Subject: Mobile robot with arm for machine tending

Hello,

We run machining halls for several customers. We want a driverless vehicle with a six-axis collaborative arm that carries parts between machines and loads them itself. We expect to take 50 a year.

It must carry 670 kg on a flat load surface of at least 800 x 500 mm, no higher than 450 mm. The arm handles 10 kg at its flange, gripper included. It must reach 1.15 m from its shoulder to the tool's axis and repeat within 0.05 mm. Our grippers fit ISO 9409-1-50-4-M6.

Doors are 800 mm clear, and the vehicle has to turn on the spot in a 1.5 m aisle. It should travel at 0.8 m/s or more. The concrete has dips and humps of up to 10 mm over a metre. A mezzanine limits the empty machine to 380 kg. Trolleys brush past, so anything on the flanks must take a 300 N push.

A charge must last 5.5 hours at an average of 480 W. Our charging docks press two contacts, 262 and 310 mm above the floor, against the vehicle's centreline. Halls range from -10 to 45 °C. Coolant mist hangs round the machines, so the arm needs IP54.

People walk everywhere. The vehicle must detect them all round and satisfy ISO 3691-4, and the arm ISO 10218.

This is a mid-priced product: we pay for reliability, not for looks. You have the usual machine builder's shop, with machining, sheet metal, welding, printing and electrical assembly, and suppliers for castings, mouldings, extrusions, forgings, coating and drive parts.

Regards,
Production Engineering

---

**Where the load, the arm and the wheels go**

The loaded machine weighs about 1,000 kg, has to turn within 1.5 m and needs 800 mm of clear deck. I measure x from mid-length, rear positive, and z from the floor.

An arm in the middle of the deck would split it. A base 350 mm long on a 1,250 mm body leaves 450 mm on each side. So the arm stands on a cabinet at the rear, and the deck in front is 899 x 590 mm at 380 mm high. The cabinet also houses the arm's bought control box, 410 x 306 x 292 mm, with the arm controller on a shelf above it.

The two drive wheels sit at mid-length. The bumper's farthest corner then sweeps a radius of about 675 mm, or 1,350 mm across. With the drive axle at the rear castors, 460 mm back, the front corner would sweep over 2.2 m.

**Keeping grip from empty to 670 kg**

Six rigid wheels would leave the drive wheels hanging in a dip. Sprung drive wheels have one force for every load. If I set them for the full load at about 2,050 N each, the pair pushes up 4,100 N, more than the empty machine's 3,240 N. If I set them for the empty machine at 560 N, a stop from 1 m/s with 1,000 kg takes 0.9 m at a friction of 0.5. At 2,050 N it takes 0.24 m.

So each side gets a rocker, with the drive wheel at one end, the front castor at the other and the pivot midway. Grip grows with load and no spring is needed. The rocker is 20 mm S355 plate. At the pivot 2,050 N x 230 mm gives 472 N m. The plate above the sleeve's hole is 45 mm high, so the stress is about 70 MPa. Stops on the base plate limit the tilt to 2.3 degrees, or 9 mm at the wheel.

Each wheel has a bought 750 W servo with a planetary head: 2.4 N m x 25 x 0.92 = 55 N m, or 550 N at a 100 mm radius. Rolling at 2 % takes 200 N and accelerating at 0.5 m/s² another 500 N, against 1,100 N from the pair. At 573 degrees a second the wheel runs at 1.0 m/s.

**Frame and skins for 50 machines a year**

The chassis is a welded box of laser-cut S235: 10 mm base and top plates, 6 mm walls and bulkheads. Outlines, windows and most holes come from the cutting file, so there are no tools to pay for. The deck is 8 mm aluminium. Spread over it, 670 kg is 0.0124 N/mm², and across the 472 mm window below that bends it to about 15 MPa.

Skins are 2 mm steel, laser-cut and bent, with straight folds and one 2,500 mm bow that can be rolled. The lower noses and wheel covers have hollows and bosses that sheet can't follow. I print them in nylon powder, because moulds would never pay back here.

The arm stands on a 15 mm plate over four 40 x 60 x 4 mm posts. Its foot's seat is milled after welding, so that it lies flat. With the arm stretched sideways I estimate 279 N m about the centreline. Divided by 340 kg x 9.81, that shifts the centre of mass by 84 mm. The nearest castor contact is 158 mm out, so the machine stands.

**An arm meant to repeat to 0.05 mm**

The links are 608 and 566 mm, and the tool's axis lies 129 mm beyond, which gives 1,303 mm. Planetary joints with 3 arc minutes of play would lose 1.1 mm at that reach. I use hollow strain wave reducers with a 19-bit encoder on the output. One count is 0.016 mm at full reach.

At worst the flange is 1,345 mm from the shoulder, so 10 kg alone asks 132 N m. With the arm's own mass I estimate 279 N m at the shoulder and 127 N m at the elbow.

- Shoulder and base: size 32, 3.6 N m x 120 x 0.65 = 281 N m.
- Elbow: size 25, 1.8 x 120 x 0.65 = 140 N m.
- Three wrists: size 20, 0.42 x 100 x 0.65 = 27 N m. The payload takes 10 x 9.81 x 0.171 = 17 N m of it.

The reducer's crossed roller bearing carries each link. Spring brakes close without power, and the shoulder's 3.8 N m x 120 = 456 N m holds the arm.

The housings are branched and hollow. Milling them from solid would waste most of the block, so they are sand-cast in A356 round one core and machined only at their seats, rims and screw holes. The links are drawn aluminium tubes, bonded on turned seats, with a dowel at each end that clocks and backs up the joint. The upper tube is 108 mm across with a 3 mm wall, 2.6 mm where it is bored. There 279 N m makes only 13 MPa, or about 40 at the dowel's hole, and 6061-T6 endures some 95, so strength has ample margin.

Against mist, a lip seal runs on each reducer's steel ring. The caps sit on foam gaskets, squeezed from 2 to 1.35 mm.

**Power, cables and sight**

The battery is lithium iron phosphate: 51.2 V x 52 Ah = 2,660 Wh, or 5.5 hours at 480 W, in 26 kg. Lead at 35 Wh/kg would weigh 76 kg and use up the mass margin.

Below 0 °C charging can plate lithium and short a cell. So the pack has a 200 W heater, fed by the charger, and its management board bars charging below 5 °C. From -10 °C that takes 26 kg x 1,000 J/kg K x 15 K = 390 kJ, or 33 minutes.

Carrying off 480 W at a 10 K rise takes 0.04 m³/s. Two slots in the front nose, 4,700 mm² in all, would throttle that, so each nose has 16 slots with 12,600 mm². I estimate a loss of 15 Pa at each nose and 11 Pa beside the battery, 41 Pa in all. The 12 W fan moves 0.04 m³/s against 60 Pa, where a 3 W one does so only in free air. A printed shroud joins it to the front slots, or part of the air would slip back round it. The slots are 8 mm high, so that no finger reaches the blades.

Two power cores and a bus pair run through the hollow joints from board to board. They lie loose, with a service loop over each power board, so a joint's twist spreads over 300 mm or more. In the vehicle the looms cross the bulkheads through edged windows.

Two safety scanners look out of slots between 143 and 205 mm high. A scanner with an upright fan stands on each flank behind an 8 mm guard plate. Four stop buttons and two bumpers join them at the safety controller.

**Assembly and service**

The frame is welded, drilled and coated first. Rockers slide in from the front and are pinned. Drives and wheels follow from the side, castors from below, then the electrics, lower skins, pedestal and cabinet.

In the arm each reducer is screwed to the link that it turns, and the housing slides over it. Everything else goes in from the cap's end. In the three large joints the rear bearing is pressed on the shaft at the bench, so no press force passes through a reducer. A wheel comes out sideways once its cover is off and the frame is jacked up, so that the wheel hangs 9 mm lower and clears the skin. The battery is connected just before the deck closes over it.

**Check against the brief**

The model that follows still lacks the changes named under "Not yet met", and can't be released without them.

Met:
- Load surface 899 x 590 mm at 380 mm, for 800 x 500 at up to 450. Reach 1,303 mm, for 1,150. Flange with four M6 on 50 mm, to ISO 9409-1.
- Width 690 mm over the guards, for 800 mm doors. Turning circle 1,350 mm, for a 1,500 mm aisle. Speed 1.0 m/s, for 0.8.
- Mass 330 kg, for at most 380. Dock pads at 262 and 310 mm.

To be tested:
- 670 kg. Deck and rocker lie far below their yields of 275 and 345 MPa, and a front castor carries about 210 kg of its 400. But the weld round the rocker's sleeve must still be worked out for fatigue, and each drive's planetary head also bears 2,050 N across its shaft, which its maker has to confirm.
- 10 kg at full stretch. By estimate the shoulder has 2 N m to spare and the elbow 13, and a load centred beyond the flange eats into both. At 2,000 rpm without a pause the reducers allow only 178 and 87 N m. So the moments of the buyer's real cycles have to be worked out, and a joint that they overload needs a larger motor and reducer.
- Floor. A dip or hump of 14 mm under both drive wheels is within the rockers' travel, for 10 asked, but on a twisted floor one rear castor can go light, so the wheel loads there have to be worked out. Square sills are not for this machine: at full load, 10 mm would ask 3,300 N of the drives, and their peak is 3,000 N. Whether the doors have any is still to be asked.
- Heat and frost. The air's 41 Pa and the battery's 33 minutes are estimates, and charging in frost also needs the battery maker's limits. In a 45 °C hall the air inside reaches 55 °C, and the makers of battery, electronics and reducers must confirm both ends of the range.
- Repeatability, IP54, the arm's ISO 10218 assessment, the vehicle's braking and stability to ISO 3691-4, and 300 N on skins, wheel covers, stop buttons and guards. At a guard's top edge it pulls each M4 screw with about 2 kN.

Not yet met:
- Braking in frost. While charging is barred, the braking resistor alone takes what the wheels give back. At 51.2 V its 5 ohms take 520 W, but a 2,050 N stop from 1 m/s starts near 2,000 W. One of about 1.3 ohms must replace it, if the drivers can switch 40 A, and a hard stop at full load has to be tried on that.
- All-round detection to ISO 3691-4. The slots' ends leave a triangle on each flank that neither low scanner sees. Only the upright fans cross it, and those scanners have ordinary switching outputs. Safety-rated scanners must replace them, with fields that cover the whole triangle; where they sit has to be worked out, and the guards may change with them.
- Run time. A new, warm battery gives 5.5 hours when it is drained fully; frost and age take from that. A second pack must make up that loss, by the maker's curves, at about 2.6 kg for each 10 %. The first can't grow between bulkhead, motors and deck, but the bay above the rear castors has room. The second pack's size, hold, fuse and way out from under the pedestal have to be worked out, and it needs a heater and a lock like the first one's.

Not costed: the price. The six joints will decide it, and have to be quoted before release.

design.py (build123d, millimetres) builds the pieces and their assembly, and ends with product, the parts list, where each made piece names the folder of its shop programs. Its other words: bodies: what moves as one, the first standing still; joins: how the copies of a body hold; joints: a tree, each at 0 in the pose drawn; stops: copies that meet at the end of a range; couples: gears, screws, belts and cables; rolls: how it runs on the floor; cables: drawn only; order: each copy with the way it comes from, and how far; show: about six seconds of the product at work; along: threaded on before the wire is fixed; carries: the load of its use; yearly: how many are made in a year; spec: the ratings, loads, sizes and flows of such a product; drives: what moves each axis; tools: tool points with their payload; tolerances: datums, sizes and fits that matter, by piece. Part 1 of 5:

FILE: design.py
"""A differentially driven vehicle with a six-axis collaborative arm on its rear cabinet."""

import math
from collections import defaultdict
from contextlib import contextmanager
from dataclasses import dataclass, replace
from functools import cache
from typing import NamedTuple

from build123d import *


# ---------------------------------------------------------------- sizes: outside of the vehicle
HALF_W = 295  # over the side skins
NOSE_X = 614  # where the cut corners meet the bowed ends
CORNER = 58
BOW_ANGLE, BOW_R = 5.2, 2500  # the ends bow out to 625
SEAM_X = 518  # between side skins and noses
SEAM = 1  # gap between two skins
SKIN, BEND_R = 2, 2
WAIST_Y = 275  # the lower sides are set in
JOG_X = (382, 432)
CLEARANCE = 30
SLOT_Z = (143, 205)  # the scanners look out between these heights
SLOT_END_X = -274
DECK_Z, DECK_T, DECK_EDGE = 380, 8, 2
DECK_SCREWS = [(x, s * y) for x, y in ((-576, 122), (-458, 256), (-42, 256), (232, 256)) for s in (-1, 1)]
DECK_PINS = [(-73, -256), (-73, 256)]  # locate a fixture
VENT_Z, VENT_L, VENT_W = range(230, 343, 16), 216, 8  # too narrow for a finger to reach the fan
SKIN_SCREW_Z, SKIN_SCREW_OFF = (236, 339), 10  # each side of the seam
RECESS_Y, RECESS_Z, RECESS_DEPTH = 228, (49, 72, 139), (11, 5)
DOOR_Y, DOOR_Z, DOOR_SCREW_Y = (70, 76), 100, 60
NOSE_WALL = 3
LENS_W, LENS_Z, LENS_TOP = 12, 63, 26
SCANNER_X, SCANNER_W, SCANNER_FOOT_Z = 557, 70, 85
STOP_X, STOP_Z = 340, 89
BUTTON_X = [-285 + 33 * k for k in range(4)]
COVER_Z, COVER_TOP = 87, 197
COVER_ROWS = [(270, 0), (212, 21), (150, 18)]  # diameter, and out from the side: the middle is dished
LUGS, LUG_H = [(s * 131, z) for s in (-1, 1) for z in (48, 147)], 11
BUMPER_X, BUMPER_T, BUMPER_H, BUMPER_LEAD_Z = 420, 15, 22, 50
CABINET_X, ARM_Z = 274, 877
CABINET_RETURN_Y, CABINET_FLANGE_Z = 282, 866
FRONT_SCREWS = [(0, 852)] + [(s * 255, z) for s in (-1, 1) for z in (420, 750, 852)]
CABINET_SCREW_Z = (417, 748)
LID_SCREWS = [(300, 130), (515, 105), (515, 255)]
GROMMET, GROMMET_D = (413, 228), 40
SIDE_SCANNER, SIDE_SCANNER_W = (400, 672), 60
GUARD_W, GUARD_Z, GUARD_OUT, GUARD_T = 68, (630, 642, 720), 42, 8
GUARD_SCREWS = [(SIDE_SCANNER[0] + s * 25, 636) for s in (-1, 1)]

# ---------------------------------------------------------------- sizes: chassis, running gear and electrics
PLATE, WALL_T, SOFFIT_T = 10, 6, 4
FLOOR_Z = CLEARANCE + PLATE
TOP_Z = DECK_Z - DECK_T
FRAME_Z = TOP_Z - PLATE
WALL_Y = WAIST_Y - SKIN - WALL_T
WALL_END_X = 560
UPPER_FLOOR_Z = SLOT_Z[1] + SOFFIT_T
BAY_X = -SLOT_END_X - WALL_T
TOP_WINDOWS = [(-566, -290, 236), (-266, 250, 236), (296, 585, 228)]  # x from, x to, half width
TUCK_SCREWS = [(-240, 214), (350, 214)]  # hold the lower sides, behind the upper ones
PANEL_LUG, PANEL_LUG_X = (20, 18, 10), (-160, 160)  # the upper sides are screwed to these from below, so that they don't drum
RAIL_H, RAIL_X, RAIL_SCREW_Z = 18, 440, 35
CASTOR_X, CASTOR_Y, CASTOR_H, CASTOR_D, CASTOR_TRAIL = 460, 186, 113, 90, 28
CASTOR_TOP, CASTOR_HOLES = (100, 96, 8), [(x, y) for x in (-38, 38) for y in (-37, 37)]
CASTOR_WELL_D, CASTOR_PLATE_W, WALL_NOSE_X = 162, 106, -507
FLOOR_SCREWS = [(x, s * (WALL_Y - PANEL_LUG[1] / 2)) for x in (-497, -383) for s in (-1, 1)]
WHEEL_D, WHEEL_W, WHEEL_Y, TYRE_BORE = 200, 50, 220, 170
AXLE_Z = WHEEL_D / 2
ARCH_X, ARCH_Z = 112, 226
SKIN_ARCH_D, SKIN_ARCH_Z = 204, 92  # the wheel comes out through here, once its cover is off
# On each side a rocker carries the drive wheel and the front castor. Its pivot lies midway, so that both take the same share of any load:
# each drive wheel bears about 560 N with the deck empty, and 2050 N with 670 kg on it.
ROCKER_T, ROCKER_Y, ROCKER_END_X, ROCKER_HALF_H, ROCKER_BACK_Z = 20, 205, 66, 48, 125
PIVOT_X, PIVOT_Z, PIVOT_D, HEEL_X, HEEL_Z = -CASTOR_X / 2, 62, 20, -365, 45.5
SLEEVE_OD, SLEEVE_Y, BUSH_D, BUSH_L, BUSH_FLANGE = 36, (181, 228), 23, 21.5, (30, 1.5)
PIVOT_LUG, PIVOT_PLAY, PIVOT_HEAD = (40, 12, 18), 0.5, (28, 4)  # the lug's length, thickness and height over the pivot; end play on each side
PIVOT_LUG_Y = (SLEEVE_Y[0] - BUSH_FLANGE[1] - PIVOT_PLAY - PIVOT_LUG[1], SLEEVE_Y[1] + BUSH_FLANGE[1] + PIVOT_PLAY)  # their inboard faces
CIRCLIP_GROOVE, CIRCLIP_T = (19, 1.3), 1.2  # DIN 471, 20 x 1.2
CASTOR_PAD_X, CASTOR_PAD_T = (-512, -350), 15
MOTOR_D, MOTOR_L, GEAR_FLANGE_D, GEAR_FLANGE_T = 82, 165, 118, 10
WHEEL_RATIO, WHEEL_ROTOR_D, WHEEL_ROTOR_Z, WHEEL_SHAFT_D = 25, 42, (-90, -40), 15
DRIVE_SCREWS = [(52 * math.cos(math.radians(a)), 52 * math.sin(math.radians(a))) for a in (-35, 0, 35, 145, 180, 215)]
HUB_Y, HUB_WEB, HUB_PCD, HUB_PILOT_D = 256, 10, 63, 40
BATTERY_X, BATTERY = -160, (194, 320, 288)
HANDLE_Y, HANDLE = 70, (130, 20, 36)  # the battery's two handles: length, width and height
CLAMP_PAD, PAD_GAP = (24, 6), 4  # foam pads, squeezed by a third, take up the tolerance of the battery's case
CLAMP_W, CLAMP_SCREWS = 60, [(BATTERY_X + x, s * 175) for x in (-18, 18) for s in (-1, 1)]
PANEL_X, PANEL_Y, PANEL_Z, PANEL_T = (-50, 246), 162, FLOOR_Z + 150, 4
PILLARS = [(x, s * 150) for x in (60, 236) for s in (-1, 1)]
DIN_X, DIN_L = 178, 270
PANEL_PORT, PANEL_PORT_D, BULKHEAD_PORT_D = (15, -115), 50, 30
DIN_SCREWS = [(DIN_X, s * 127) for s in (-1, 1)]
BOARD_T, BOARD_HOLE = 1.6, 3.2
HUB_BOARD, HUB_BOARD_AT = (80, 120), (-4, 0)
HUB_BOARD_HOLES = [(x, y) for x in (-35, 35) for y in (-55, 55)]
PEDESTAL_TUBE, PEDESTAL_WALL, ARM_PLATE_T = (40, 60), 4, 15
PEDESTAL_X = (CABINET_X + SKIN + PEDESTAL_TUBE[0] / 2, SEAM_X)
PEDESTAL_Y = HALF_W - SKIN - PEDESTAL_TUBE[1] / 2
PEDESTAL_INNER_Y = PEDESTAL_Y - PEDESTAL_TUBE[1] / 2
PEDESTAL_TOP_Z = ARM_Z - ARM_PLATE_T
PEDESTAL_BOLTS = [(x, s * 250) for x in (345, 407, 469) for s in (-1, 1)]
CONTROL_BOX, CONTROL_BOX_X = (306, 410, 292), 440
CONTROL_BOX_SCREWS = [(x, s * 217) for x in (-105, 35) for s in (-1, 1)]
CONTROLLER, CONTROLLER_AT = (173, 252, 67), (410, -50)
CONTROLLER_TERMINALS, CONTROLLER_TERMINAL_OUT = [(y, 17) for y in (-70, -32, 4, 40)], 10  # across its face, and height
CONTROLLER_SOCKETS, CONTROLLER_SOCKET_IN = [(-38, 42), (-12, 42), (68, 18)], 12
SHELF_Z, SHELF_SCREW_Z = 700, 722
ISOLATOR_AT, INLET_AT, REAR_VENT_Z = (170, 425), (-170, 425), range(560, 661, 20)
POCKET_D, POCKET_DEPTH, POCKET_WALL, POCKET_FLANGE = 70, 35, 3, (100, 76, 7)  # the isolator's knob lies in it, 26 behind the bumper's face


@dataclass(frozen=True)
class Unit:
    """A bought box that is screwed down by its feet."""
    size: tuple
    feet: tuple
    screw: float

    def holes(self, x=0, y=0):
        return [(x + u, y + v) for u, v in self.feet]


WHEEL_DRIVER, WHEEL_DRIVER_AT = Unit((140, 100, 46), ((-77, -35), (-77, 35), (77, -35), (77, 35)), 4), [(150, -75), (150, 75)]
CODE_CAMERA = Unit((44, 44, 50), ((-29, 0), (29, 0)), 4)
RESISTOR, RESISTOR_AT = Unit((40, 170, 22), ((0, -92), (0, 92)), 4), (320, 0)
COMPUTER, COMPUTER_AT = Unit((130, 180, 60), ((-45, -97), (-45, 97), (45, -97), (45, 97)), 4), (-400, 0)
CONTACTOR, CONTACTOR_AT = Unit((54, 54, 58), ((0, -34), (0, 34)), 4), [(80, -95), (80, -5)]
MAIN_FUSE, MAIN_FUSE_AT = Unit((32, 70, 34), ((0, -42), (0, 42)), 4), (80, 92)
BUSBAR, BUSBAR_AT = Unit((20, 60, 20), ((0, -38), (0, 38)), 4), (-32, -116)
PRECHARGE, PRECHARGE_AT = Unit((14, 49, 15), ((-11, -20), (11, 20)), 3), (-32, 116)
FUSE_HOLDER = (107, 26.5, 76)
# On the rail: place, and height, width and depth
RAIL_UNITS = {"Arm fuse": (-121, FUSE_HOLDER), "Converter": (-81, (125, 40, 118)), "Safety controller": (0, (110, 68, 118)), "Drive fuse": (49, FUSE_HOLDER),
              "Network switch": (85, (110, 42, 95)), "Converter fuse": (121, FUSE_HOLDER)}
DOCK, DOCK_X = Unit((36, 150, 135), ((-28, -60), (-28, 60)), 4), 603
DOCK_TOE, DOCK_FOOT_W, DOCK_RIB = 12, 28, (3, 40)  # each foot runs so far past its screw, between two ribs of this thickness and height
DOCK_WINDOW, DOCK_Z, DOCK_PAD, DOCK_PAD_Z, DOCK_OUT_X = (130, 100), 286, (100, 24, 6), (262, 310), 626  # its insulating boss fills a window in the rear nose
NOSE_VENT_Y, NOSE_VENT_L = (54, 150), 100  # front and rear, each side of the middle
FAN_W, FAN_T, FAN_PITCH, FAN_X, FAN_Z = 120, 25, 105, -560, 286
FAN_FEET = [(FAN_X + 42, s * 40) for s in (-1, 1)]
SHROUD, SHROUD_T = (226, 146), 2.5  # width and height; it reaches from the fan to the front nose

# ---------------------------------------------------------------- sizes: arm
ARM_X = 416
SHOULDER_H, UPPER_ARM, FOREARM, WRIST_OFFSET = 165, 608, 566, 164
LEAN, DROOP, ROLL = 21, 35, 15  # upper arm from upright, forearm below level, tool head about its axis
FOOT_D, FOOT_LIP, FOOT_CONE, FOOT_H = 205, 7, (158, 57), 70
FOOT_PCD, FOOT_POCKET_D, FOOT_SEAT, PRESSED_PIN_D = 182, 46, 9, 7.98
FOOT_PAD_D, FOOT_PAD_DEPTH = FOOT_D + 2, 0.5  # milled into the arm plate after welding, so that the foot lies flat
UPPER_TUBE, FORE_TUBE = (108, 3), (80, 2.5)
BOND, CLEAN_UP = 0.2, 0.8  # on the diameter: for the epoxy round the tubes, and what is turned off their drawn ends
UPPER_BORE, FORE_BORE, FORE_END_D = UPPER_TUBE[0] - 2 * UPPER_TUBE[1] + CLEAN_UP, FORE_TUBE[0] - 2 * FORE_TUBE[1] + CLEAN_UP, FORE_TUBE[0] - CLEAN_UP
LINK_PIN_D, LINK_PIN_HOLE, LINK_PIN_IN = 6, 5.98, 12  # a dowel clocks and backs up each bonded end, so far from its shoulder
TRIM_T, TRIM_W = 2.5, 4  # the bright collars at the elbow
SOCKET, SPIGOT = 22, 28
BEND_Z, BEND_X, BEND_END_D, BEND_EDGE, BEND_FULL = 74, 80, 110, 7, 0.03
ADAPTOR_D, ADAPTOR_T, ADAPTOR_SPIGOT, FLARE_H = 144, 6, 36, 24
ADAPTOR_PIN_Z, FLARE_SEAT_Z = FLARE_H + 9, 8.5
TOOL_D, TOOL_BORE, TOOL_Z = 95, 70, (31, 35, 41.5, 48)  # body, light ring, plate, spigot
TOOL_SEAT_D, TOOL_PORT_Z, TOOL_BUTTON = 88, 12, (160, 17)
ISO_PCD, ISO_RECESS_D, ISO_SPIGOT_D, ISO_PIN_D = 50, 31.5, 63, 6  # ISO 9409-1-50-4-M6
TOOL_BOARD_D, TOOL_BOARD_BORE, TOOL_BOARD_HOLES = 60, 12, [(-ISO_PCD / 2, 0), (ISO_PCD / 2, 0)]
TOOL_INLET_Y, TOOL_PORT_R, TOOL_BUTTON_R = 14, 23.5, 21.5  # its sockets
LIGHT_ANGLES, LIGHT_R, LIGHT_Z, PIPE_D = range(30, 360, 60), 27.5, TOOL_Z[0] + 1.9, 1.9  # its LEDs and their light pipes

# What all six joints share
GAP_RING_W, SKIRT_Z = 4, 4.6
SEAL_H, SEAL_W = 2, 3  # the lip seals' section
PILOT_L, SEAT_L, CAST_STOCK, CAST_R = 3, 2.2, 2, 3
REAR_SHAFT_D, SHAFT_BORE, SHAFT_FLATS = 25, 20, 23.4
BEARING_D, BEARING_W, BEARING_END_GAP = 37, 7, 0.5  # 6805; the reducer locates the rotor shaft, so the brake stands clear of it
PRESS_FIT, BONDED_FIT = 0.01, -0.02  # a bearing's seat against its bore: the middle of k6, or a slip fit with room for retaining compound
CABLE_TUBE_D, CABLE_TUBE_BORE, TUBE_PILOT_D, TUBE_FLANGE_D, TUBE_PCD, FLANGE_T = 18, 15, 21, 38, 30, 3
JOURNAL_D, JOURNAL_BEARING_D, JOURNAL_W, JOURNAL_RING_D = 17, 26, 5, 20  # 6803, between the cable tube and the encoder's body
CAST_BOSS_D = 8.5  # at most, under a cap's screw: no heavier than the barrel's wall can feed
STACK_D, STACK_PCD = 72, 62  # brake, encoder and boards
BRAKE_PILOT_D, ENCODER_PILOT_D, STACK_PILOT_L = 41, 52, 1.5  # the motor housing centres the brake, and the brake the encoder
ENCODER_H, ENCODER_WEB_Z, ENCODER_BOSS, ENCODER_FLOOR, BOARD_GAP, BOARD_BORE = 14, 4.5, 3, 7, 8, 17
CAP_WALL, CAP_GRIP, BEAD_H, BEAD_W = 2.5, 5, 1, 4
LEAD_PITCH, LEAD_HOLE, SLEEVE_D = 4.5, 3.5, 3.6  # the three sleeved holes for a motor's leads
GASKET_T, GASKET_GAP, GASKET_W, COLLAR_D = 2, 1.35, 3.7, 7  # the caps' foam seals, and the collars that limit their squeeze
BRIDGE_ANGLE, LOOP_H = 60, 12.5  # the way the motor's socket faces; the height of the service loop over the power board
# The distribution board's sockets stand in two rows
HUB_SOCKETS = {name: (x, 42 - 14 * k) for x, row in ((-31, ("computer", "fan", "front lights", "battery", "camera", "buttons", "rear lights")),
                                                     (31, ("dock", "arm controller", "switch", "safety", "drivers", "supply"))) for k, name in enumerate(row)}


def polar(r, angle):
    return r * math.cos(math.radians(angle)), r * math.sin(math.radians(angle))


class Socket(NamedTuple):
    """A socket on a joint's board: its mouth and the way it faces, the pitch of its leads, and their height over the board."""
    x: float
    y: float
    angle: float
    pitch: float = 0
    height: float = 2.2


@dataclass(frozen=True)
class PowerBoard:
    """Supply and bus come and go by the cable tube and by the branch."""
    d: float
    drops: tuple  # how far in front of their sockets supply and bus go down to the branch
    tube_power: Socket
    tube_bus: Socket
    branch_power: Socket
    branch_bus: Socket
    motor: Socket
    brake: Socket
    link: Socket


XT60_IN, XT60_OUT, MR60, MR30, PICO_LOCK, MICRO_FIT = (7.2, 4.2), (-7.2, 4.2), (6.2, 4.2), (3.5, 2.6), (4, 1.4), (-3, 3.7)  # keyed plugs: pitch and height
PEG_D, PEG_BACK = 3, 4.6  # a Micro-Fit 3.0 socket's peg, behind its mouth
LINK_SOCKET, ENCODER_SOCKET = Socket(-27.5, -16, 210, height=1), Socket(18.5, -26.5, 305, height=1)  # the control board's
SHOULDER_BOARD = PowerBoard(100, (21, 17), Socket(-8, -19, 180, *XT60_IN), Socket(-12, -33, 180), Socket(42, -14, 0, *XT60_OUT), Socket(46, 9, 0),
                            Socket(25.5, 40.5, BRIDGE_ANGLE, *MR60), Socket(27, -38.5, 305), Socket(-39.5, -23, 210, height=1))
ELBOW_BOARD = PowerBoard(84, (15.5, 9.5), Socket(-14.8, -1, 90, *MICRO_FIT), Socket(1, -14.5, 180), Socket(31, -14, 0, *XT60_IN), Socket(37, 10, 0),
                         Socket(19.5, 34, BRIDGE_ANGLE, *MR30), Socket(22, -31.5, 305), Socket(-32.5, -19, 210, height=1))
# A wrist's supply socket faces along the housing's wall, so that its plug goes in and the wires bend behind it
WRIST_BOARD = PowerBoard(STACK_D, (15.5, 8.5), ELBOW_BOARD.tube_power, ELBOW_BOARD.tube_bus, Socket(26.5, -16.5, 270, *MICRO_FIT), Socket(31, 11, 0),
                         Socket(17, 29.5, BRIDGE_ANGLE, *PICO_LOCK), Socket(17.5, -25, 305), LINK_SOCKET)


@dataclass(frozen=True)
class Joint:
    """A joint's housing and what is in it. z runs from the reducer's output face to the cap, x into the branch."""
    size: int  # of the strain wave gear
    d: float
    wall: float
    branch_z: float
    branch_d: float
    reach: float  # of the branch, from the axis
    blend: float
    spigot_d: float  # for a link tube; 0 where the branch takes the next joint
    rim_z: float
    slant: float
    cap_z: float
    cap_tilt: float
    cap_edge: float
    cap_screws: tuple
    screw: float
    count: int
    length: int
    ring_d: float  # the reducer's output ring
    ring_l: float
    ring_pcd: float
    pilot_d: float
    body_d: float  # the reducer's fixed body
    body_z: float
    body_pcd: float
    seat_d: float
    bulkhead: float
    bore: float
    stator_d: float
    stack: float
    winding: float
    gap_d: float
    rotor_bore: float
    brake_d: float
    brake_l: float
    board: PowerBoard

    skirt_d = property(lambda j: j.ring_d + 1.2)
    seal_d = property(lambda j: j.ring_d + 2 * SEAL_H)
    skirt_l = property(lambda j: j.ring_l + j.screw + 2)
    motor_d = property(lambda j: j.body_pcd + HEAD[j.screw] + 4)
    motor_z = property(lambda j: j.body_z + j.bulkhead)
    motor_floor = property(lambda j: j.length - j.bulkhead - 2 * j.screw + 1)
    input_z = property(lambda j: j.body_z + 4)
    input_pcd = property(lambda j: j.rotor_bore + 7)
    stack_z = property(lambda j: j.input_z + 7 + j.winding)
    bearing_z = property(lambda j: j.stack_z + j.stack + j.winding + 1.5)
    brake_z = property(lambda j: j.bearing_z + BEARING_W)
    encoder_z = property(lambda j: j.brake_z + j.brake_l)
    control_z = property(lambda j: j.encoder_z + ENCODER_H + ENCODER_BOSS)
    power_z = property(lambda j: j.control_z + BOARD_T + BOARD_GAP)
    bearing_first = property(lambda j: j.rotor_bore > BEARING_D)  # the magnets pass over the bearing, so it is pressed on the bare shaft
    journal_d = property(lambda j: REAR_SHAFT_D + (PRESS_FIT if j.bearing_first else BONDED_FIT))
    sleeve_l = property(lambda j: math.floor((j.motor_d - j.stator_d) / 2 + 1.5))
    boss_d = property(lambda j: j.wall + 5)
    boss_r = property(lambda j: j.d / 2 - j.wall - j.boss_d / 2 + 2)

    def rim(self, x):
        return self.rim_z + x * math.tan(math.radians(self.slant))

    def bosses(self):
        return [(*polar(self.boss_r, a), self.rim(polar(self.boss_r, a)[0])) for a in self.cap_screws]


SHOULDER = Joint(size=32, d=149.5, wall=6, branch_z=SHOULDER_H - FOOT_H, branch_d=148, reach=92, blend=14, spigot_d=0,
                 rim_z=160, slant=18, cap_z=185, cap_tilt=8, cap_edge=12, cap_screws=(45, 135, 225, 315), screw=5, count=12, length=30,
                 ring_d=142, ring_l=20, ring_pcd=132, pilot_d=100, body_d=118, body_z=50, body_pcd=104, seat_d=92, bulkhead=6, bore=36,
                 stator_d=85, stack=35, winding=5.5, gap_d=63, rotor_bore=51, brake_d=92, brake_l=17, board=SHOULDER_BOARD)
ELBOW = Joint(size=25, d=118, wall=3.5, branch_z=78, branch_d=116, reach=73, blend=12, spigot_d=UPPER_BORE - BOND,
              rim_z=135, slant=17, cap_z=166, cap_tilt=5, cap_edge=12, cap_screws=(0, 120, 240), screw=4, count=12, length=25,
              ring_d=110, ring_l=17, ring_pcd=102, pilot_d=80, body_d=92, body_z=42, body_pcd=83, seat_d=75, bulkhead=5, bore=29,
              stator_d=70, stack=26, winding=5, gap_d=51, rotor_bore=40, brake_d=STACK_D, brake_l=17, board=ELBOW_BOARD)
WRIST = Joint(size=20, d=96, wall=3, branch_z=65, branch_d=94, reach=64, blend=10, spigot_d=0,
              rim_z=107, slant=18, cap_z=134, cap_tilt=5, cap_edge=9, cap_screws=(0, 120, 240), screw=3, count=8, length=20,
              ring_d=88, ring_l=14, ring_pcd=81, pilot_d=64, body_d=72, body_z=34, body_pcd=62, seat_d=54, bulkhead=5, bore=21,
              stator_d=50, stack=14, winding=4, gap_d=35, rotor_bore=26, brake_d=60, brake_l=12, board=WRIST_BOARD)
FIRST_WRIST = replace(WRIST, branch_d=88, reach=76, blend=12, spigot_d=FORE_BORE - BOND)
UPPER_TUBE_L = UPPER_ARM - SHOULDER.reach - ADAPTOR_T - ELBOW.reach
FORE_TUBE_L = FOREARM - BEND_X - FIRST_WRIST.reach + SOCKET

# ---------------------------------------------------------------- screws and holes
PITCH = {3: 0.5, 4: 0.7, 5: 0.8, 6: 1, 8: 1.25, 10: 1.5}
CLEAR = {3: 3.4, 4: 4.5, 5: 5.5, 6: 6.6, 8: 9, 10: 11}
HEAD = {3: 5.5, 4: 7, 5: 8.5, 6: 10, 8: 13, 10: 16}
KEY = {3: 2.5, 4: 3, 5: 4, 6: 5, 8: 6, 10: 8}
CLINCH_D = 5.4  # the hole for a self-clinching M4 nut
SUNK = 2.24  # ISO 10642: head over thread
UP = (Align.CENTER, Align.CENTER, Align.MIN)
DOWN = (Align.CENTER, Align.CENTER, Align.MAX)
CUT = Mode.SUBTRACT
FLIP, TURN = Rot(180, 0, 0), Rot(0, 0, 180)


def circle(pcd, count, start=None):
    """The places on a bolt circle, half a step off the x axis unless told otherwise."""
    return [polar(pcd / 2, (180 / count if start is None else start) + 360 * k / count) for k in range(count)]


def thread_depth(m):
    return 2 * m + math.ceil(1.5 * PITCH[m])


def drill_depth(m):
    return thread_depth(m) + math.ceil(2 * PITCH[m])


def frame(origin, z=(0, 0, 1), x=None):
    return Location(Plane(origin, x_dir=x, z_dir=z))


def on(face, points):
    """Places in the x and y of a face, which is a Location or a height."""
    face = face if isinstance(face, Location) else Pos(0, 0, face)
    return [face * Pos(*p) for p in points]


def holes(places, d, depth):
    """Holes that run in against each place's z."""
    with Locations(*places):
        Cylinder(d / 2, depth, align=DOWN, mode=CUT)


def tapped(places, m, thread=None, drill=None):
    holes(places, m, thread or thread_depth(m))
    holes(places, m - PITCH[m], drill or drill_depth(m))


def countersunk(places, m, depth):
    holes(places, CLEAR[m], depth)
    with Locations(*places):
        Cone(m / 2, SUNK * m / 2, (SUNK - 1) * m / 2, align=DOWN, mode=CUT)


def block(x, y, z, mode=Mode.ADD):
    """A box between two values on each axis."""
    with Locations((sum(x) / 2, sum(y) / 2, sum(z) / 2)):
        return Box(abs(x[1] - x[0]), abs(y[1] - y[0]), abs(z[1] - z[0]), mode=mode)


def disc(d, z0, z1, mode=Mode.ADD):
    with Locations((0, 0, z0)):
        return Cylinder(d / 2, z1 - z0, align=UP, mode=mode)


def profile(points):
    """A half section, (diameter, z) corner by corner, to be revolved about z. A third item rounds that corner."""
    with BuildSketch(Plane.XZ) as section:
        Polygon(*[(d / 2, z) for d, z, *_ in points], align=None)
        for d, z, r in (p for p in points if len(p) == 3):
            fillet(section.vertices().sort_by_distance((d / 2, z))[0], r)
    return section.sketch


def shifted(points, by):
    """A polyline moved to its left."""
    ways = [(Vector(*b) - Vector(*a)).normalized() for a, b in zip(points, points[1:])]
    lefts = [Vector(-w.Y, w.X) for w in ways]
    mitres = [lefts[0], *((a + b) / (1 + a.dot(b)) for a, b in zip(lefts, lefts[1:])), lefts[-1]]
    return [tuple(Vector(*p) + m * by)[:2] for p, m in zip(points, mitres)]


def bent(points, radii, by=0):
    """The edges of a polyline with round corners, moved to its left."""
    turns = [math.copysign(1, (b[0] - a[0]) * (c[1] - b[1]) - (b[1] - a[1]) * (c[0] - b[0])) for a, b, c in zip(points, points[1:], points[2:])]
    corners = [Vector(*p) for p in shifted(points, by)]
    edges, start = [], corners[0]
    for a, b, c, r, turn in zip(corners, corners[1:], corners[2:], radii, turns):
        into, out = (b - a).normalized(), (c - b).normalized()
        tangent = max(r - turn * by, 0.5) * math.tan(math.radians(into.get_angle(out)) / 2)
        edges += [Edge.make_line(start, b - into * tangent), Edge.make_tangent_arc(b - into * tangent, into, b + out * tangent)]
        start = b + out * tangent
    return edges + [Edge.make_line(start, corners[-1])]


def band(points, radii, near, far):
    """The section of a bent strip that lies between two distances to the left of a polyline."""
    a, b = bent(points, radii, near), bent(points, radii, far)
    return Face(Wire([*a, Edge.make_line(a[-1] @ 1, b[-1] @ 1), *b, Edge.make_line(b[0] @ 0, a[0] @ 0)]))


def strip(points, t):
    """The section of sheet that is folded along a polyline, with the stock on its left."""
    turns = [(b[0] - a[0]) * (c[1] - b[1]) - (b[1] - a[1]) * (c[0] - b[0]) for a, b, c in zip(points, points[1:], points[2:])]
    return band(points, [2 * t if turn > 0 else t for turn in turns], 0, t)


@cache
def make_screw(standard, m, length):
    with BuildPart() as screw:
        tip = [(0, -length), (0.77 * m, -length), (m, 0.12 * m - length)]
        head = {"ISO4762": [(m, 0), (HEAD[m], 0), (HEAD[m], 0.9 * m), (0.9 * HEAD[m], m), (0, m)],
                "ISO7380": [(m, 0), (1.9 * m, 0), (1.9 * m, 0.08 * m), (1.7 * m, 0.24 * m), (1.3 * m, 0.42 * m), (0.8 * m, 0.55 * m), (0, 0.55 * m)],
                "ISO10642": [(m, (1 - SUNK) * m / 2), (SUNK * m, 0), (0, 0)]}[standard]
        revolve(profile(tip + head), Axis.Z)
        with BuildSketch(Plane.XY.offset(head[-1][1])):
            RegularPolygon(KEY[m] / 2 if standard == "ISO4762" else 0.31 * m, 6, major_radius=False)
        extrude(amount=-0.45 * m, mode=CUT)
    return screw.part


@cache
def make_standoff(m, length, stud):
    with BuildPart() as standoff:
        with BuildSketch():
            RegularPolygon({3: 5.5, 4: 7, 6: 10}[m] / 2, 6, major_radius=False)
        extrude(amount=length)
        disc(m, -stud, 0)
        holes([Pos(0, 0, length)], m, min(length - 1, 3 * m))
    return standoff.part


# ---------------------------------------------------------------- arm: castings and covers
def branch_face(j):
    return frame((j.reach, 0, j.branch_z), (1, 0, 0), (0, 0, 1))


def link_pin(face, d, z):
    """A dowel's place on a diameter d about a face's z, so far along it."""
    return face * frame((0, -d / 2, z), (0, -1, 0))


def rim_plane(j):
    return Plane.XY.offset(j.rim_z).rotated((0, -j.slant, 0))


@cache
def housing_body(j, stock=0):
    """Barrel and branch with their blend, cut square."""
    with BuildPart() as body:
        with Locations((0, 0, SKIRT_Z - stock)):
            Cylinder(j.d / 2, j.cap_z + 10, align=UP, rotation=(0, 0, 180))
        with BuildSketch(Plane((0, 0, j.branch_z), (0, 0, 1), (1, 0, 0))):
            Circle(j.branch_d / 2)
        extrude(amount=j.reach + stock)
        fillet(body.edges().filter_by(GeomType.BSPLINE), j.blend)
    return body.part


@cache
def housing_room(j, past=1):
    """What the core leaves free: it reaches past the three open ends.."""
    mouth, end, flange = (j.spigot_d - 2 * j.wall - 1, SPIGOT + past, 2 * j.wall) if j.spigot_d else (j.pilot_d - 2 * CAST_STOCK, past, drill_depth(j.screw) + 2)
    skirt, seat, barrel, hollow = j.skirt_d - 2 * CAST_STOCK, j.seat_d - 2 * CAST_STOCK, j.d - 2 * j.wall, j.branch_d - 2 * j.wall - 1
    under, over, boss = j.body_z - 1.5, j.motor_z + 1.5, min(j.boss_d, CAST_BOSS_D)
    with BuildPart() as room:
        with BuildSketch(Plane.XY.offset(j.branch_z)):  # the branch
            Polygon((10, 0), (10, hollow / 2), (j.reach - flange, hollow / 2), (j.reach - flange, mouth / 2), (j.reach + end, mouth / 2), (j.reach + end, 0), align=None)
            fillet(vertices().sort_by_distance((j.reach, hollow))[0], CAST_R)
        revolve(axis=Axis((0, 0, j.branch_z), (1, 0, 0)))
        block((0, j.d / 2 if j.spigot_d else j.reach - flange), (-j.d, j.d), (under, over), CUT)  # the bulkhead runs on into it
        revolve(profile([(0, -past), (skirt, -past), (skirt, under, CAST_R), (seat, under), (seat, over), (barrel, over, CAST_R), (barrel, j.cap_z + past), (0, j.cap_z + past)]), Axis.Z)
        for x, y, z in j.bosses():
            with Locations(Pos(x, y, z - 14) * Rot(0, 0, math.degrees(math.atan2(y, x)))):
                Cylinder(boss / 2, j.cap_z, align=UP, mode=CUT)
                Box(j.boss_d, boss, j.cap_z, align=(Align.MIN, Align.CENTER, Align.MIN), mode=CUT)
    return room.part


def lead_in(face, d, size=0.5):
    with Locations(face):
        Cone(d / 2, d / 2 + size, size, align=DOWN, mode=CUT)


def joint_face(j, face):
    """The pilot bore and the tapped circle that take a reducer's output."""
    holes([face], j.pilot_d, PILOT_L + 1)
    lead_in(face, j.pilot_d)
    tapped(on(face, circle(j.ring_pcd, j.count)), j.screw)


@cache
def make_housing(j):
    with BuildPart() as housing:
        add(housing_body(j))
        if j.spigot_d:
            with Locations(branch_face(j)):
                Cylinder(j.spigot_d / 2, SPIGOT, align=UP)
        split(bisect_by=rim_plane(j), keep=Keep.BOTTOM)
        add(housing_room(j), mode=CUT)
        disc(j.skirt_d, 0, j.skirt_l, CUT)
        disc(j.seal_d, 0, SKIRT_Z + SEAL_W, CUT)
        lead_in(frame((0, 0, SKIRT_Z), (0, 0, -1)), j.seal_d, 0.4)
        disc(j.body_d + 2, j.body_z - 3, j.body_z, CUT)  # the reducer's body seats here
        disc(j.motor_d + 1, j.motor_z, j.motor_z + 4, CUT)  # and the motor housing here
        disc(j.seat_d, j.body_z, j.motor_z, CUT)
        lead_in(frame((0, 0, j.body_z), (0, 0, -1)), j.seat_d, 0.4)
        holes(on(j.motor_z, circle(j.body_pcd, j.count)), CLEAR[j.screw], j.bulkhead)
        if j.spigot_d:
            chamfer(housing.faces().sort_by(Axis.X)[-1].outer_wire().edges(), 1)
            holes([link_pin(branch_face(j), j.spigot_d, LINK_PIN_IN)], LINK_PIN_HOLE, j.wall + 2)
        else:
            joint_face(j, branch_face(j))
        spots = [Pos(x, y, z - 1) for x, y, z in j.bosses()]
        holes([p * Pos(0, 0, 3) for p in spots], 5, 3)  # level starts for the drill
        tapped(spots, 3)
    return housing.part


def make_shoulder_housing():
    return make_housing(SHOULDER)


def make_elbow_housing():
    return make_housing(ELBOW)


def make_first_wrist_housing():
    return make_housing(FIRST_WRIST)


def make_wrist_housing():
    return make_housing(WRIST)


def cap_body(j, inset):
    with BuildPart() as body:
        disc(j.d + 0.6 - 2 * inset, j.rim_z - j.d / 2, j.cap_z + 20)
        split(bisect_by=Plane.XY.offset(j.cap_z - inset).rotated((0, -j.cap_tilt, 0)), keep=Keep.BOTTOM)
        fillet(body.faces().sort_by(Axis.Z)[-1].edges(), j.cap_edge - inset)
    return body.part


@cache
def make_cap(j):
    with BuildPart() as cap:
        add(cap_body(j, 0))
        with BuildPart() as bead:  # round the rim
            disc(j.d + 0.6 + 2 * BEAD_H, 0, 2 * j.cap_z)
            split(bisect_by=rim_plane(j).offset(GASKET_GAP + BEAD_W), keep=Keep.BOTTOM)
            chamfer(bead.faces().sort_by(Axis.Z)[-1].edges(), 0.6 * BEAD_H)
        add(cap_body(j, CAP_WALL), mode=CUT)
        for x, y, z in j.bosses():  # columns under the screws
            with BuildPart(mode=Mode.PRIVATE) as column:
                with Locations((x, y, z - 5)):
                    Cylinder(j.boss_d / 2, j.cap_z, align=UP)
                    with Locations(Rot(0, 0, math.degrees(math.atan2(y, x)))):
                        Box(j.boss_d, 4, j.cap_z, align=(Align.MIN, Align.CENTER, Align.MIN))
                add(cap_body(j, 1), mode=Mode.INTERSECT)
            add(column.part)
        split(bisect_by=rim_plane(j).offset(GASKET_GAP), keep=Keep.TOP)
        with Locations(*[(x, y, z - 3) for x, y, z in j.bosses()]):
            Cylinder(COLLAR_D / 2, 7, align=UP)
        split(bisect_by=rim_plane(j), keep=Keep.TOP)
        seats = [Pos(x, y, z + CAP_GRIP) for x, y, z in j.bosses()]
        holes(seats, CLEAR[3], 2 * CAP_GRIP)
        holes([p * Pos(0, 0, 60) for p in seats], 6.2, 60)
    return cap.part


@cache
def make_gasket(j):
    """It lies on the slanted rim."""
    r, stretch = j.d / 2 - 0.3, 1 / math.cos(math.radians(j.slant))
    with BuildPart() as gasket:
        with BuildSketch():
            Ellipse(r * stretch, r)
            Ellipse((r - GASKET_W) * stretch, r - GASKET_W, mode=CUT)
            with Locations(*[(x * stretch, y) for x, y, _ in j.bosses()]):
                Circle(COLLAR_D / 2 + 0.5, mode=CUT)
        extrude(amount=GASKET_T)
    return gasket.part


@cache
def make_gap_ring(j):
    with BuildPart() as ring:
        disc(j.d - 0.8, 0, GAP_RING_W)
        disc(j.ring_d + 0.3, 0, GAP_RING_W, CUT)
    return ring.part


FOOT_PINS = circle(FOOT_PCD, 2, 0)
FOOT_OUTSIDE = [(FOOT_D, 0), (FOOT_D, FOOT_LIP), (FOOT_D - 4, FOOT_LIP + 1), FOOT_CONE, (SHOULDER.d, FOOT_CONE[1] + 1, 2), (SHOULDER.d, FOOT_H)]
FOOT_INSIDE = [(SHOULDER.pilot_d - 2 * CAST_STOCK, FOOT_H), (SHOULDER.pilot_d - 2 * CAST_STOCK + 2, FOOT_H - 15), (134, FOOT_H - 22, 2 * CAST_R), (146, 0)]


@cache
def make_foot():
    with BuildPart() as foot:
        revolve(profile(FOOT_OUTSIDE + FOOT_INSIDE), Axis.Z)
        holes(on(FOOT_H, circle(FOOT_D, 4)), FOOT_POCKET_D, FOOT_H - FOOT_SEAT)
        holes(on(FOOT_SEAT, circle(FOOT_PCD, 4)), CLEAR[10], FOOT_SEAT)
        holes(on(frame((0, 0, 0), (0, 0, -1), (1, 0, 0)), FOOT_PINS), 8, 9)  # dowels
        joint_face(SHOULDER, Pos(0, 0, FOOT_H))
    return foot.part


BEND_MOUTH = frame((BEND_X, 0, BEND_Z), (1, 0, 0), (0, 0, 1))
BEND_PIN, BEND_PIN_L = link_pin(BEND_MOUTH * TURN, BEND_END_D + 4, -LINK_PIN_IN), 16
BEND_PIN_DEPTH = (BEND_END_D + 4 - FORE_END_D) / 2 + FORE_TUBE[1]  # to the dowel's inner end


@cache
def bend_body(inset=0):
    """A quarter turn through circles that fan out from the inside of the corner."""
    start = ELBOW.branch_d / 2
    with BuildPart() as body:
        for angle in range(0, 91, 15):
            c, s = polar(1, angle)
            inner = Vector(BEND_X - (BEND_X - start) * c, 0, (BEND_Z - BEND_END_D / 2) * s)
            full = 1 + BEND_FULL * (2 * c * s) ** 2
            outer = Vector(BEND_X - (BEND_X + start) * c * full, 0, (BEND_Z + BEND_END_D / 2) * s * full)
            across = (outer - inner).normalized()
            with BuildSketch(Plane((inner + outer) / 2, x_dir=-across, z_dir=across.cross(Vector(0, -1, 0)) * -1)):
                Circle((outer - inner).length / 2 - inset)
        loft()
        if not inset:
            fillet(body.faces().filter_by(GeomType.PLANE).sort_by(Axis.X)[-1].edges(), BEND_EDGE)
    return body.part


@cache
def bend_room(past=1):
    with BuildPart() as room:
        add(bend_body(ELBOW.wall + 0.5))
        block((-BEND_X, BEND_X - SOCKET - 3), (-BEND_X, BEND_X), (drill_depth(ELBOW.screw) + 2, 2 * BEND_Z), Mode.INTERSECT)
        fillet([e for face in room.faces().filter_by(GeomType.PLANE) for e in face.edges()], CAST_R)
        disc(ELBOW.pilot_d - 2 * CAST_STOCK, -past, 24)
        with Locations(BEND_MOUTH * Pos(0, 0, past)):
            Cylinder((FORE_END_D + BOND) / 2 - CAST_STOCK, SOCKET + 10 + past, align=DOWN)
    return room.part


@cache
def make_elbow_bend():
    with BuildPart() as bend:
        add(bend_body())
        add(bend_room(), mode=CUT)
        joint_face(ELBOW, frame((0, 0, 0), (0, 0, -1), (1, 0, 0)))
        holes([BEND_MOUTH], FORE_END_D + BOND, SOCKET)
        lead_in(BEND_MOUTH, FORE_END_D + BOND)
        holes([BEND_PIN], LINK_PIN_HOLE, BEND_PIN_DEPTH)
    return bend.part


# ---------------------------------------------------------------- arm: tubes and turned pieces
# A turned piece has an outside and an inside, each a list of (diameter, z) from its lower end up.
def turned(outside, inside):
    return profile(outside + inside[::-1])


@cache
def make_tube(d, wall, length):
    with BuildPart() as tube:
        disc(d, 0, length)
        disc(d - 2 * wall, 0, length, CUT)
    return tube.part


UPPER_TUBE_SEATS = ((0, ADAPTOR_SPIGOT + 1), (UPPER_TUBE_L, UPPER_TUBE_L - SPIGOT - 1))  # each end, and where its bored seat stops
UPPER_TUBE_PINS = [link_pin(Pos(), UPPER_TUBE[0], z) for z in (ADAPTOR_PIN_Z - ADAPTOR_T, UPPER_TUBE_L - LINK_PIN_IN)]
FORE_TUBE_SEATS = ((0, SOCKET + 1), (FORE_TUBE_L, FORE_TUBE_L - SPIGOT - 1))
FORE_TUBE_PINS = [link_pin(Pos(), FORE_TUBE[0], z) for z in (SOCKET - LINK_PIN_IN, FORE_TUBE_L - LINK_PIN_IN)]


@cache
def make_upper_arm_tube():
    with BuildPart() as tube:
        add(make_tube(*UPPER_TUBE, UPPER_TUBE_L))
        for seat in UPPER_TUBE_SEATS:
            disc(UPPER_BORE, *sorted(seat), CUT)
        holes(UPPER_TUBE_PINS, LINK_PIN_HOLE, UPPER_TUBE[1] + 1)
    return tube.part


@cache
def make_forearm_tube():
    with BuildPart() as tube:
        disc(FORE_END_D, *FORE_TUBE_SEATS[0])
        disc(FORE_TUBE[0], FORE_TUBE_SEATS[0][1], FORE_TUBE_L)
        disc(FORE_TUBE[0] - 2 * FORE_TUBE[1], 0, FORE_TUBE_L, CUT)
        disc(FORE_BORE, *sorted(FORE_TUBE_SEATS[1]), CUT)
        holes(FORE_TUBE_PINS, LINK_PIN_HOLE, FORE_TUBE[1] + 1)
    return tube.part


def collar_shape(tube):
    d = tube[0] + 2 * TRIM_T
    return [(d, 0), (d, TRIM_W - 1), (d - 2, TRIM_W)], [(tube[0] + BOND, 0), (tube[0] + BOND, TRIM_W)]


@cache
def make_collar(tube):
    with BuildPart() as collar:
        revolve(turned(*collar_shape(tube)), Axis.Z)
    return collar.part


def cable_tube_shape(j):
    """Its pilot in the reducer's output and the journal under the encoder's ring are one piece."""
    shoulder, end = [z + PILOT_L + FLANGE_T for z in (j.encoder_z + ENCODER_WEB_Z, j.control_z - 1)]
    pilot, journal = TUBE_PILOT_D - 0.03, JOURNAL_D + BONDED_FIT
    return ([(TUBE_FLANGE_D, 0), (TUBE_FLANGE_D, FLANGE_T), (pilot, FLANGE_T), (pilot, 8.5), (CABLE_TUBE_D, 10), (CABLE_TUBE_D, shoulder),
             (journal, shoulder), (journal, end - 0.3), (journal - 0.6, end)],
            [(CABLE_TUBE_BORE + 3, 0), (CABLE_TUBE_BORE, 1.5), (CABLE_TUBE_BORE, end - 0.4), (CABLE_TUBE_BORE + 0.8, end)])


@cache
def make_cable_tube(j):
    with BuildPart() as tube:
        revolve(turned(*cable_tube_shape(j)), Axis.Z)
        holes(on(FLANGE_T, circle(TUBE_PCD, 3)), CLEAR[3], FLANGE_T)
    return tube.part


def adaptor_shape():
    pilot, spigot, top = SHOULDER.pilot_d - 0.12, UPPER_BORE - BOND, ADAPTOR_T + ADAPTOR_SPIGOT
    return ([(pilot - 1, -PILOT_L), (pilot, 0.5 - PILOT_L), (pilot, 0), (ADAPTOR_D, 0), (ADAPTOR_D, ADAPTOR_T), (spigot, ADAPTOR_T), (spigot, top - 1), (spigot - 2, top)],
            [(90, -PILOT_L), (90, top)])


ADAPTOR_PIN = link_pin(Pos(), UPPER_BORE - BOND, ADAPTOR_PIN_Z)
FLARE_SCREWS = [polar(SHOULDER.ring_pcd / 2, a) for a in (0, 270)]  # the flare ring slides up the tube to free the adaptor's screws


@cache
def make_tube_adaptor():
    with BuildPart() as adaptor:
        revolve(turned(*adaptor_shape()), Axis.Z)
        countersunk(on(ADAPTOR_T, circle(SHOULDER.ring_pcd, SHOULDER.count)), SHOULDER.screw, ADAPTOR_T)
        holes(on(ADAPTOR_T, FLARE_SCREWS), 3, ADAPTOR_T)
        holes([ADAPTOR_PIN], LINK_PIN_HOLE, 7)
    return adaptor.part


FLARE_R = 14  # of the hollow between brim and neck
FLARE_NECK_D = UPPER_TUBE[0] + 3
FLARE_GAP, FLARE_BORE = 0.3, UPPER_TUBE[0] + 0.6
FLARE_INSIDE = [(ADAPTOR_D + 0.2, FLARE_GAP), (ADAPTOR_D + 0.2, ADAPTOR_T), (FLARE_BORE, ADAPTOR_T), (FLARE_BORE, FLARE_H)]


@cache
def make_flare_ring():
    brim = FLARE_H - FLARE_R - 1
    with BuildPart() as ring:
        revolve(turned([(SHOULDER.branch_d, FLARE_GAP), (SHOULDER.branch_d, brim - 1), (SHOULDER.branch_d - 2, brim), (FLARE_NECK_D, brim), (FLARE_NECK_D, FLARE_H)], FLARE_INSIDE), Axis.Z)
        fillet([e for e in ring.edges().filter_by(GeomType.CIRCLE) if abs(e.radius - FLARE_NECK_D / 2) < 0.01 and e.center().Z < FLARE_H - 1], FLARE_R)
        holes(on(FLARE_H, FLARE_SCREWS), 6.5, FLARE_H - FLARE_SEAT_Z)
        holes(on(FLARE_SEAT_Z, FLARE_SCREWS), CLEAR[3], FLARE_SEAT_Z - ADAPTOR_T)
    return ring.part


def motor_housing_shape(j):
    seat, bore, back, nose = j.seat_d - 0.03, j.stator_d + 0.05, j.stack_z + j.stack, j.motor_z - SEAT_L
    pilot, end = BRAKE_PILOT_D - 0.04, j.brake_z + STACK_PILOT_L
    return ([(seat - 0.8, nose), (seat, nose + 0.4), (seat, j.motor_z), (j.motor_d - 1, j.motor_z), (j.motor_d, j.motor_z + 0.5), (j.motor_d, j.brake_z - 0.5), (j.motor_d - 1, j.brake_z),
             (pilot, j.brake_z), (pilot, end - 0.4), (pilot - 0.8, end)],
            [(bore + 0.8, nose), (bore, nose + 0.4), (bore, back), (j.stator_d - 2.4, back), (j.stator_d - 2.4, j.bearing_z),
             (BEARING_D + 1, j.bearing_z), (BEARING_D + 0.03, j.bearing_z + 0.5), (BEARING_D + 0.03, end - 0.4), (BEARING_D + 0.8, end)])


def lead_holes(j):
    return [frame((k * LEAD_PITCH, j.motor_d / 2, j.stack_z + j.stack + j.winding / 2 + 0.5), (0, 1, 0)) for k in (1, 0, -1)]


def motor_waist(j):
    """The groove that lightens a motor housing over the heads of its screws: diameter, from and to."""
    return j.body_pcd - HEAD[j.screw] - 1, j.motor_z + j.motor_floor, j.stack_z + j.stack - 1


def groove(d, z0, z1):
    with BuildSketch(Plane.XY.offset(z0)) as ring:
        Circle(d)
        Circle(d / 2, mode=CUT)
    extrude(ring.sketch, amount=z1 - z0, mode=CUT)


@cache
def make_motor_housing(j):
    with BuildPart() as housing:
        revolve(turned(*motor_housing_shape(j)), Axis.Z)
        groove(*motor_waist(j))
        screws = on(j.brake_z, circle(j.body_pcd, j.count))
        holes(screws, CLEAR[j.screw], j.brake_z - j.motor_z)
        holes(screws, HEAD[j.screw] + 0.5, j.brake_z - j.motor_z - j.motor_floor)
        tapped(on(j.brake_z, circle(STACK_PCD, 4)), 3, 8, 9)
        holes(lead_holes(j), LEAD_HOLE, (j.motor_d - j.stator_d) / 2 + 3)
    return housing.part


def rotor_shaft_shape(j):
    pilot, flange, seat, end = j.bore + 3.97, j.input_pcd + 6.5, j.rotor_bore - 0.05, j.encoder_z + ENCODER_WEB_Z - 0.5
    shoulder, step = j.stack_z - 2, j.stack_z + j.stack + 2
    neck = [(seat, step), (28, step), (28, j.bearing_z)] if seat > 28 else [(seat, j.bearing_z)]
    hollow = [(j.bore, j.input_z - 2), (j.bore, step - 5), (SHAFT_BORE, step - 5)]
    return ([(pilot - 0.8, j.input_z - 2), (pilot, j.input_z - 1.6), (pilot, j.input_z), (flange, j.input_z), (flange, j.input_z + FLANGE_T),
             (j.rotor_bore + 1, j.input_z + FLANGE_T), (j.rotor_bore + 1, shoulder), (seat, shoulder), *neck, (j.journal_d, j.bearing_z), (j.journal_d, j.brake_z),
             (REAR_SHAFT_D - 0.03, j.brake_z + 0.5), (REAR_SHAFT_D - 0.03, end - 0.4), (REAR_SHAFT_D - 0.8, end)],
            [*hollow, (SHAFT_BORE, end - 0.4), (SHAFT_BORE + 0.8, end)])


def input_screws(j):
    return circle(j.input_pcd, 6 if j.size > 25 else 4)


@cache
def make_rotor_shaft(j):
    with BuildPart() as shaft:
        revolve(turned(*rotor_shaft_shape(j)), Axis.Z)
        holes(on(j.input_z + FLANGE_T, input_screws(j)), CLEAR[3], FLANGE_T)
        for s in (-1, 1):  # two flats drive the brake disc and the encoder ring
            block((-10, 10), (s * SHAFT_FLATS / 2, s * REAR_SHAFT_D), (j.brake_z + 1, j.encoder_z + ENCODER_WEB_Z), CUT)
    return shaft.part


TOOL_BODY_SHAPE = ([(TOOL_D - 1, 0), (TOOL_D, 0.5), (TOOL_D, TOOL_Z[0])],
                   [(WRIST.pilot_d + 1, 0), (WRIST.pilot_d, 0.5), (WRIST.pilot_d, 6), (TOOL_BORE, 6), (TOOL_BORE, TOOL_Z[0] - 0.5), (TOOL_BORE + 1, TOOL_Z[0])])

TOOL_FLANGE_SHAPE = ([(TOOL_BORE - 0.84, TOOL_Z[0] - 2), (TOOL_BORE - 0.04, TOOL_Z[0] - 1.6), (TOOL_BORE - 0.04, TOOL_Z[0]), (TOOL_SEAT_D, TOOL_Z[0]), (TOOL_SEAT_D, TOOL_Z[1]), (TOOL_D, TOOL_Z[1]),
                      (TOOL_D, TOOL_Z[2] - 1), (TOOL_D - 2, TOOL_Z[2]), (ISO_SPIGOT_D, TOOL_Z[2]), (ISO_SPIGOT_D, TOOL_Z[3] - 0.5), (ISO_SPIGOT_D - 1, TOOL_Z[3])],
                     [(64, TOOL_Z[0] - 2), (64, TOOL_Z[1] - 1), (0, TOOL_Z[1] - 1), (0, TOOL_Z[2]), (ISO_RECESS_D, TOOL_Z[2]), (ISO_RECESS_D, TOOL_Z[3] - 0.5), (ISO_RECESS_D + 1, TOOL_Z[3])])
LIGHT_RING_SHAPE = ([(TOOL_D + 1, 0), (TOOL_D + 3, 1), (TOOL_D + 3, 2.9), (TOOL_D + 1, 3.9)], [(TOOL_SEAT_D + 0.3, 0), (TOOL_SEAT_D + 0.3, 3.9)])
TOOL_SCREWS = circle(WRIST.ring_pcd, 6, 0)


def radial(angle, z, d=TOOL_D):
    return frame((*polar(d / 2, angle), z), (*polar(1, angle), 0), (0, 0, 1))


TOOL_PORTS = [radial(a, TOOL_PORT_Z) for a in (90, 270)]
TOOL_BUTTON_AT = radial(*TOOL_BUTTON)
LIGHT_HOLES = [radial(a, LIGHT_Z, TOOL_SEAT_D) for a in LIGHT_ANGLES]


@cache
def make_tool_body():
    with BuildPart() as body:
        revolve(turned(*TOOL_BODY_SHAPE), Axis.Z)
        tapped(on(frame((0, 0, 0), (0, 0, -1), (1, 0, 0)), circle(WRIST.ring_pcd, WRIST.count)), 3)
        tapped(on(TOOL_Z[0], TOOL_SCREWS), 3)
        holes(TOOL_PORTS, 8, 15)
        holes([TOOL_BUTTON_AT], 12, 15)
    return body.part


@cache
def make_tool_flange():
    with BuildPart() as flange:
        revolve(turned(*TOOL_FLANGE_SHAPE), Axis.Z)
        tapped(on(TOOL_Z[3], circle(ISO_PCD, 4)), 6, 8, 11)
        holes(on(TOOL_Z[3], [(0, ISO_PCD / 2)]), ISO_PIN_D, 6)
        holes(on(TOOL_Z[3], [(0, ISO_PCD / 2)]), ISO_PIN_D - 0.2, 7)
        holes(on(TOOL_Z[2], TOOL_SCREWS), CLEAR[3], TOOL_Z[2] - TOOL_Z[0])
        holes(on(TOOL_Z[2], TOOL_SCREWS), 6, 4.5)
        tapped(on(frame((0, 0, TOOL_Z[1] - 1), (0, 0, -1), (1, 0, 0)), TOOL_BOARD_HOLES), 3)
        holes(LIGHT_HOLES, 2, 13)  # for the light pipes
    return flange.part


@cache
def make_light_ring():
    with BuildPart() as ring:
        revolve(turned(*LIGHT_RING_SHAPE), Axis.Z)
    return ring.part


# ---------------------------------------------------------------- boards
JOINT_BOARD_HOLES = circle(STACK_PCD, 4, 0)


def round_board(d, bore, mounts):
    with BuildPart() as board:
        disc(d, 0, BOARD_T)
        disc(bore, 0, BOARD_T, CUT)
        holes(on(BOARD_T, mounts), BOARD_HOLE, BOARD_T)
    return board.part


@cache
def make_joint_control_board():
    return round_board(STACK_D, BOARD_BORE, JOINT_BOARD_HOLES)


@cache
def make_power_board(j):
    with BuildPart() as board:
        add(round_board(j.board.d, BOARD_BORE, JOINT_BOARD_HOLES))
        for socket in (j.board.tube_power, j.board.branch_power):
            if (socket.pitch, socket.height) == MICRO_FIT:
                holes([Pos(socket.x, socket.y, BOARD_T) * Rot(0, 0, socket.angle) * Pos(-PEG_BACK, 0)], PEG_D, BOARD_T)
    return board.part


@cache
def make_tool_board():
    return round_board(TOOL_BOARD_D, TOOL_BOARD_BORE, TOOL_BOARD_HOLES)


@cache
def make_distribution_board():
    with BuildPart() as board:
        Box(*HUB_BOARD, BOARD_T, align=UP)
        holes(on(BOARD_T, HUB_BOARD_HOLES), BOARD_HOLE, BOARD_T)
    return board.part


# ---------------------------------------------------------------- arm: bought units
@cache
def make_reducer_output(j):
    """Flexspline, front cover and the outer ring of the crossed roller bearing."""
    with BuildPart() as ring:
        revolve(turned([(j.pilot_d - 1, -PILOT_L), (j.pilot_d - 0.03, 0.5 - PILOT_L), (j.pilot_d - 0.03, 0), (j.ring_d, 0), (j.ring_d, j.ring_l - 1.5), (j.ring_d - 1, j.ring_l)],
                       [(TUBE_PILOT_D, -PILOT_L), (TUBE_PILOT_D, 5), (j.body_d + 0.6, 5), (j.body_d + 0.6, j.ring_l)]), Axis.Z)
        holes(on(j.ring_l, circle(j.ring_pcd, j.count)), CLEAR[j.screw], j.ring_l)
        holes(on(3.5, circle(TUBE_PCD, 3)), 3, PILOT_L + 3.5)
    return ring.part


@cache
def make_reducer_body(j):
    """Circular spline, rear cover and the inner ring of the crossed roller bearing."""
    with BuildPart() as body:
        revolve(turned([(j.body_d, 5.3), (j.body_d, j.body_z - 0.8), (j.body_d - 1.6, j.body_z), (j.seat_d - 0.03, j.body_z), (j.seat_d - 0.03, j.body_z + SEAT_L - 0.4), (j.seat_d - 0.8, j.body_z + SEAT_L)],
                       [(j.bore + 8.6, 5.3), (j.bore + 8.6, j.body_z - 4.3), (j.input_pcd + 7.1, j.body_z - 4.3), (j.input_pcd + 7.1, j.body_z + SEAT_L)]), Axis.Z)
        holes(on(j.body_z, circle(j.body_pcd, j.count)), j.screw, 2 * j.screw + 2)
    return body.part


@cache
def make_wave_generator(j):
    with BuildPart() as shaft:
        revolve(turned([(j.bore + 8, 5.5), (j.bore + 8, j.body_z - 4), (j.input_pcd + 6.5, j.body_z - 4), (j.input_pcd + 6.5, j.input_z)],
                       [(j.bore, 5.5), (j.bore, j.input_z - 2.5), (j.bore + 4, j.input_z - 2.5), (j.bore + 4, j.input_z)]), Axis.Z)
        holes(on(j.input_z, input_screws(j)), 3, 7)
    return shaft.part


@cache
def make_stator(j):
    with BuildPart() as stack:
        disc(j.stator_d, 0, j.stack)
        disc(j.gap_d, 0, j.stack, CUT)
        with PolarLocations(j.gap_d / 2, 18):
            Box(2.4, 1.2, j.stack, align=UP, mode=CUT)
    return stack.part


@cache
def make_winding(j):
    with BuildPart() as winding:
        disc(j.stator_d - 4, 0, j.winding)
        disc(j.gap_d + 2.6, 0, j.winding, CUT)
        chamfer(winding.edges().filter_by(GeomType.CIRCLE), 1)
    return winding.part


@cache
def make_rotor(j):
    with BuildPart() as rotor:
        disc(j.gap_d - 1.2, -2, j.stack + 2)
        disc(j.rotor_bore, -2, j.stack + 2, CUT)
        with Locations((0, 0, -2)), PolarLocations(j.gap_d / 2 - 0.6, 20):
            Box(3, 0.5, j.stack + 4, align=UP, mode=CUT)  # between the magnets
    return rotor.part


@cache
def make_bearing_ring(bore, d, width):
    with BuildPart() as ring:
        disc(d, 0, width)
        disc(bore, 0, width, CUT)
    return ring.part


@cache
def make_lip_seal(j):
    """Its greased lip looks out, and runs on the reducer's hard, ground output ring."""
    with BuildPart() as seal:
        revolve(profile([(j.seal_d, 0), (j.seal_d, SEAL_W), (j.ring_d + 1.2, SEAL_W), (j.ring_d - 0.3, 0.5), (j.ring_d + 0.7, 0.2), (j.ring_d + 2, 2), (j.seal_d - 1.4, 2), (j.seal_d - 1.4, 0)]), Axis.Z)
    return seal.part


def flatted_bore(z0, z1):
    with BuildSketch(Plane.XY.offset(z0)) as bore:
        Circle(REAR_SHAFT_D / 2 + 0.025)
        Rectangle(2 * REAR_SHAFT_D, SHAFT_FLATS + 0.15, mode=Mode.INTERSECT)
    extrude(bore.sketch, amount=z1 - z0, mode=CUT)
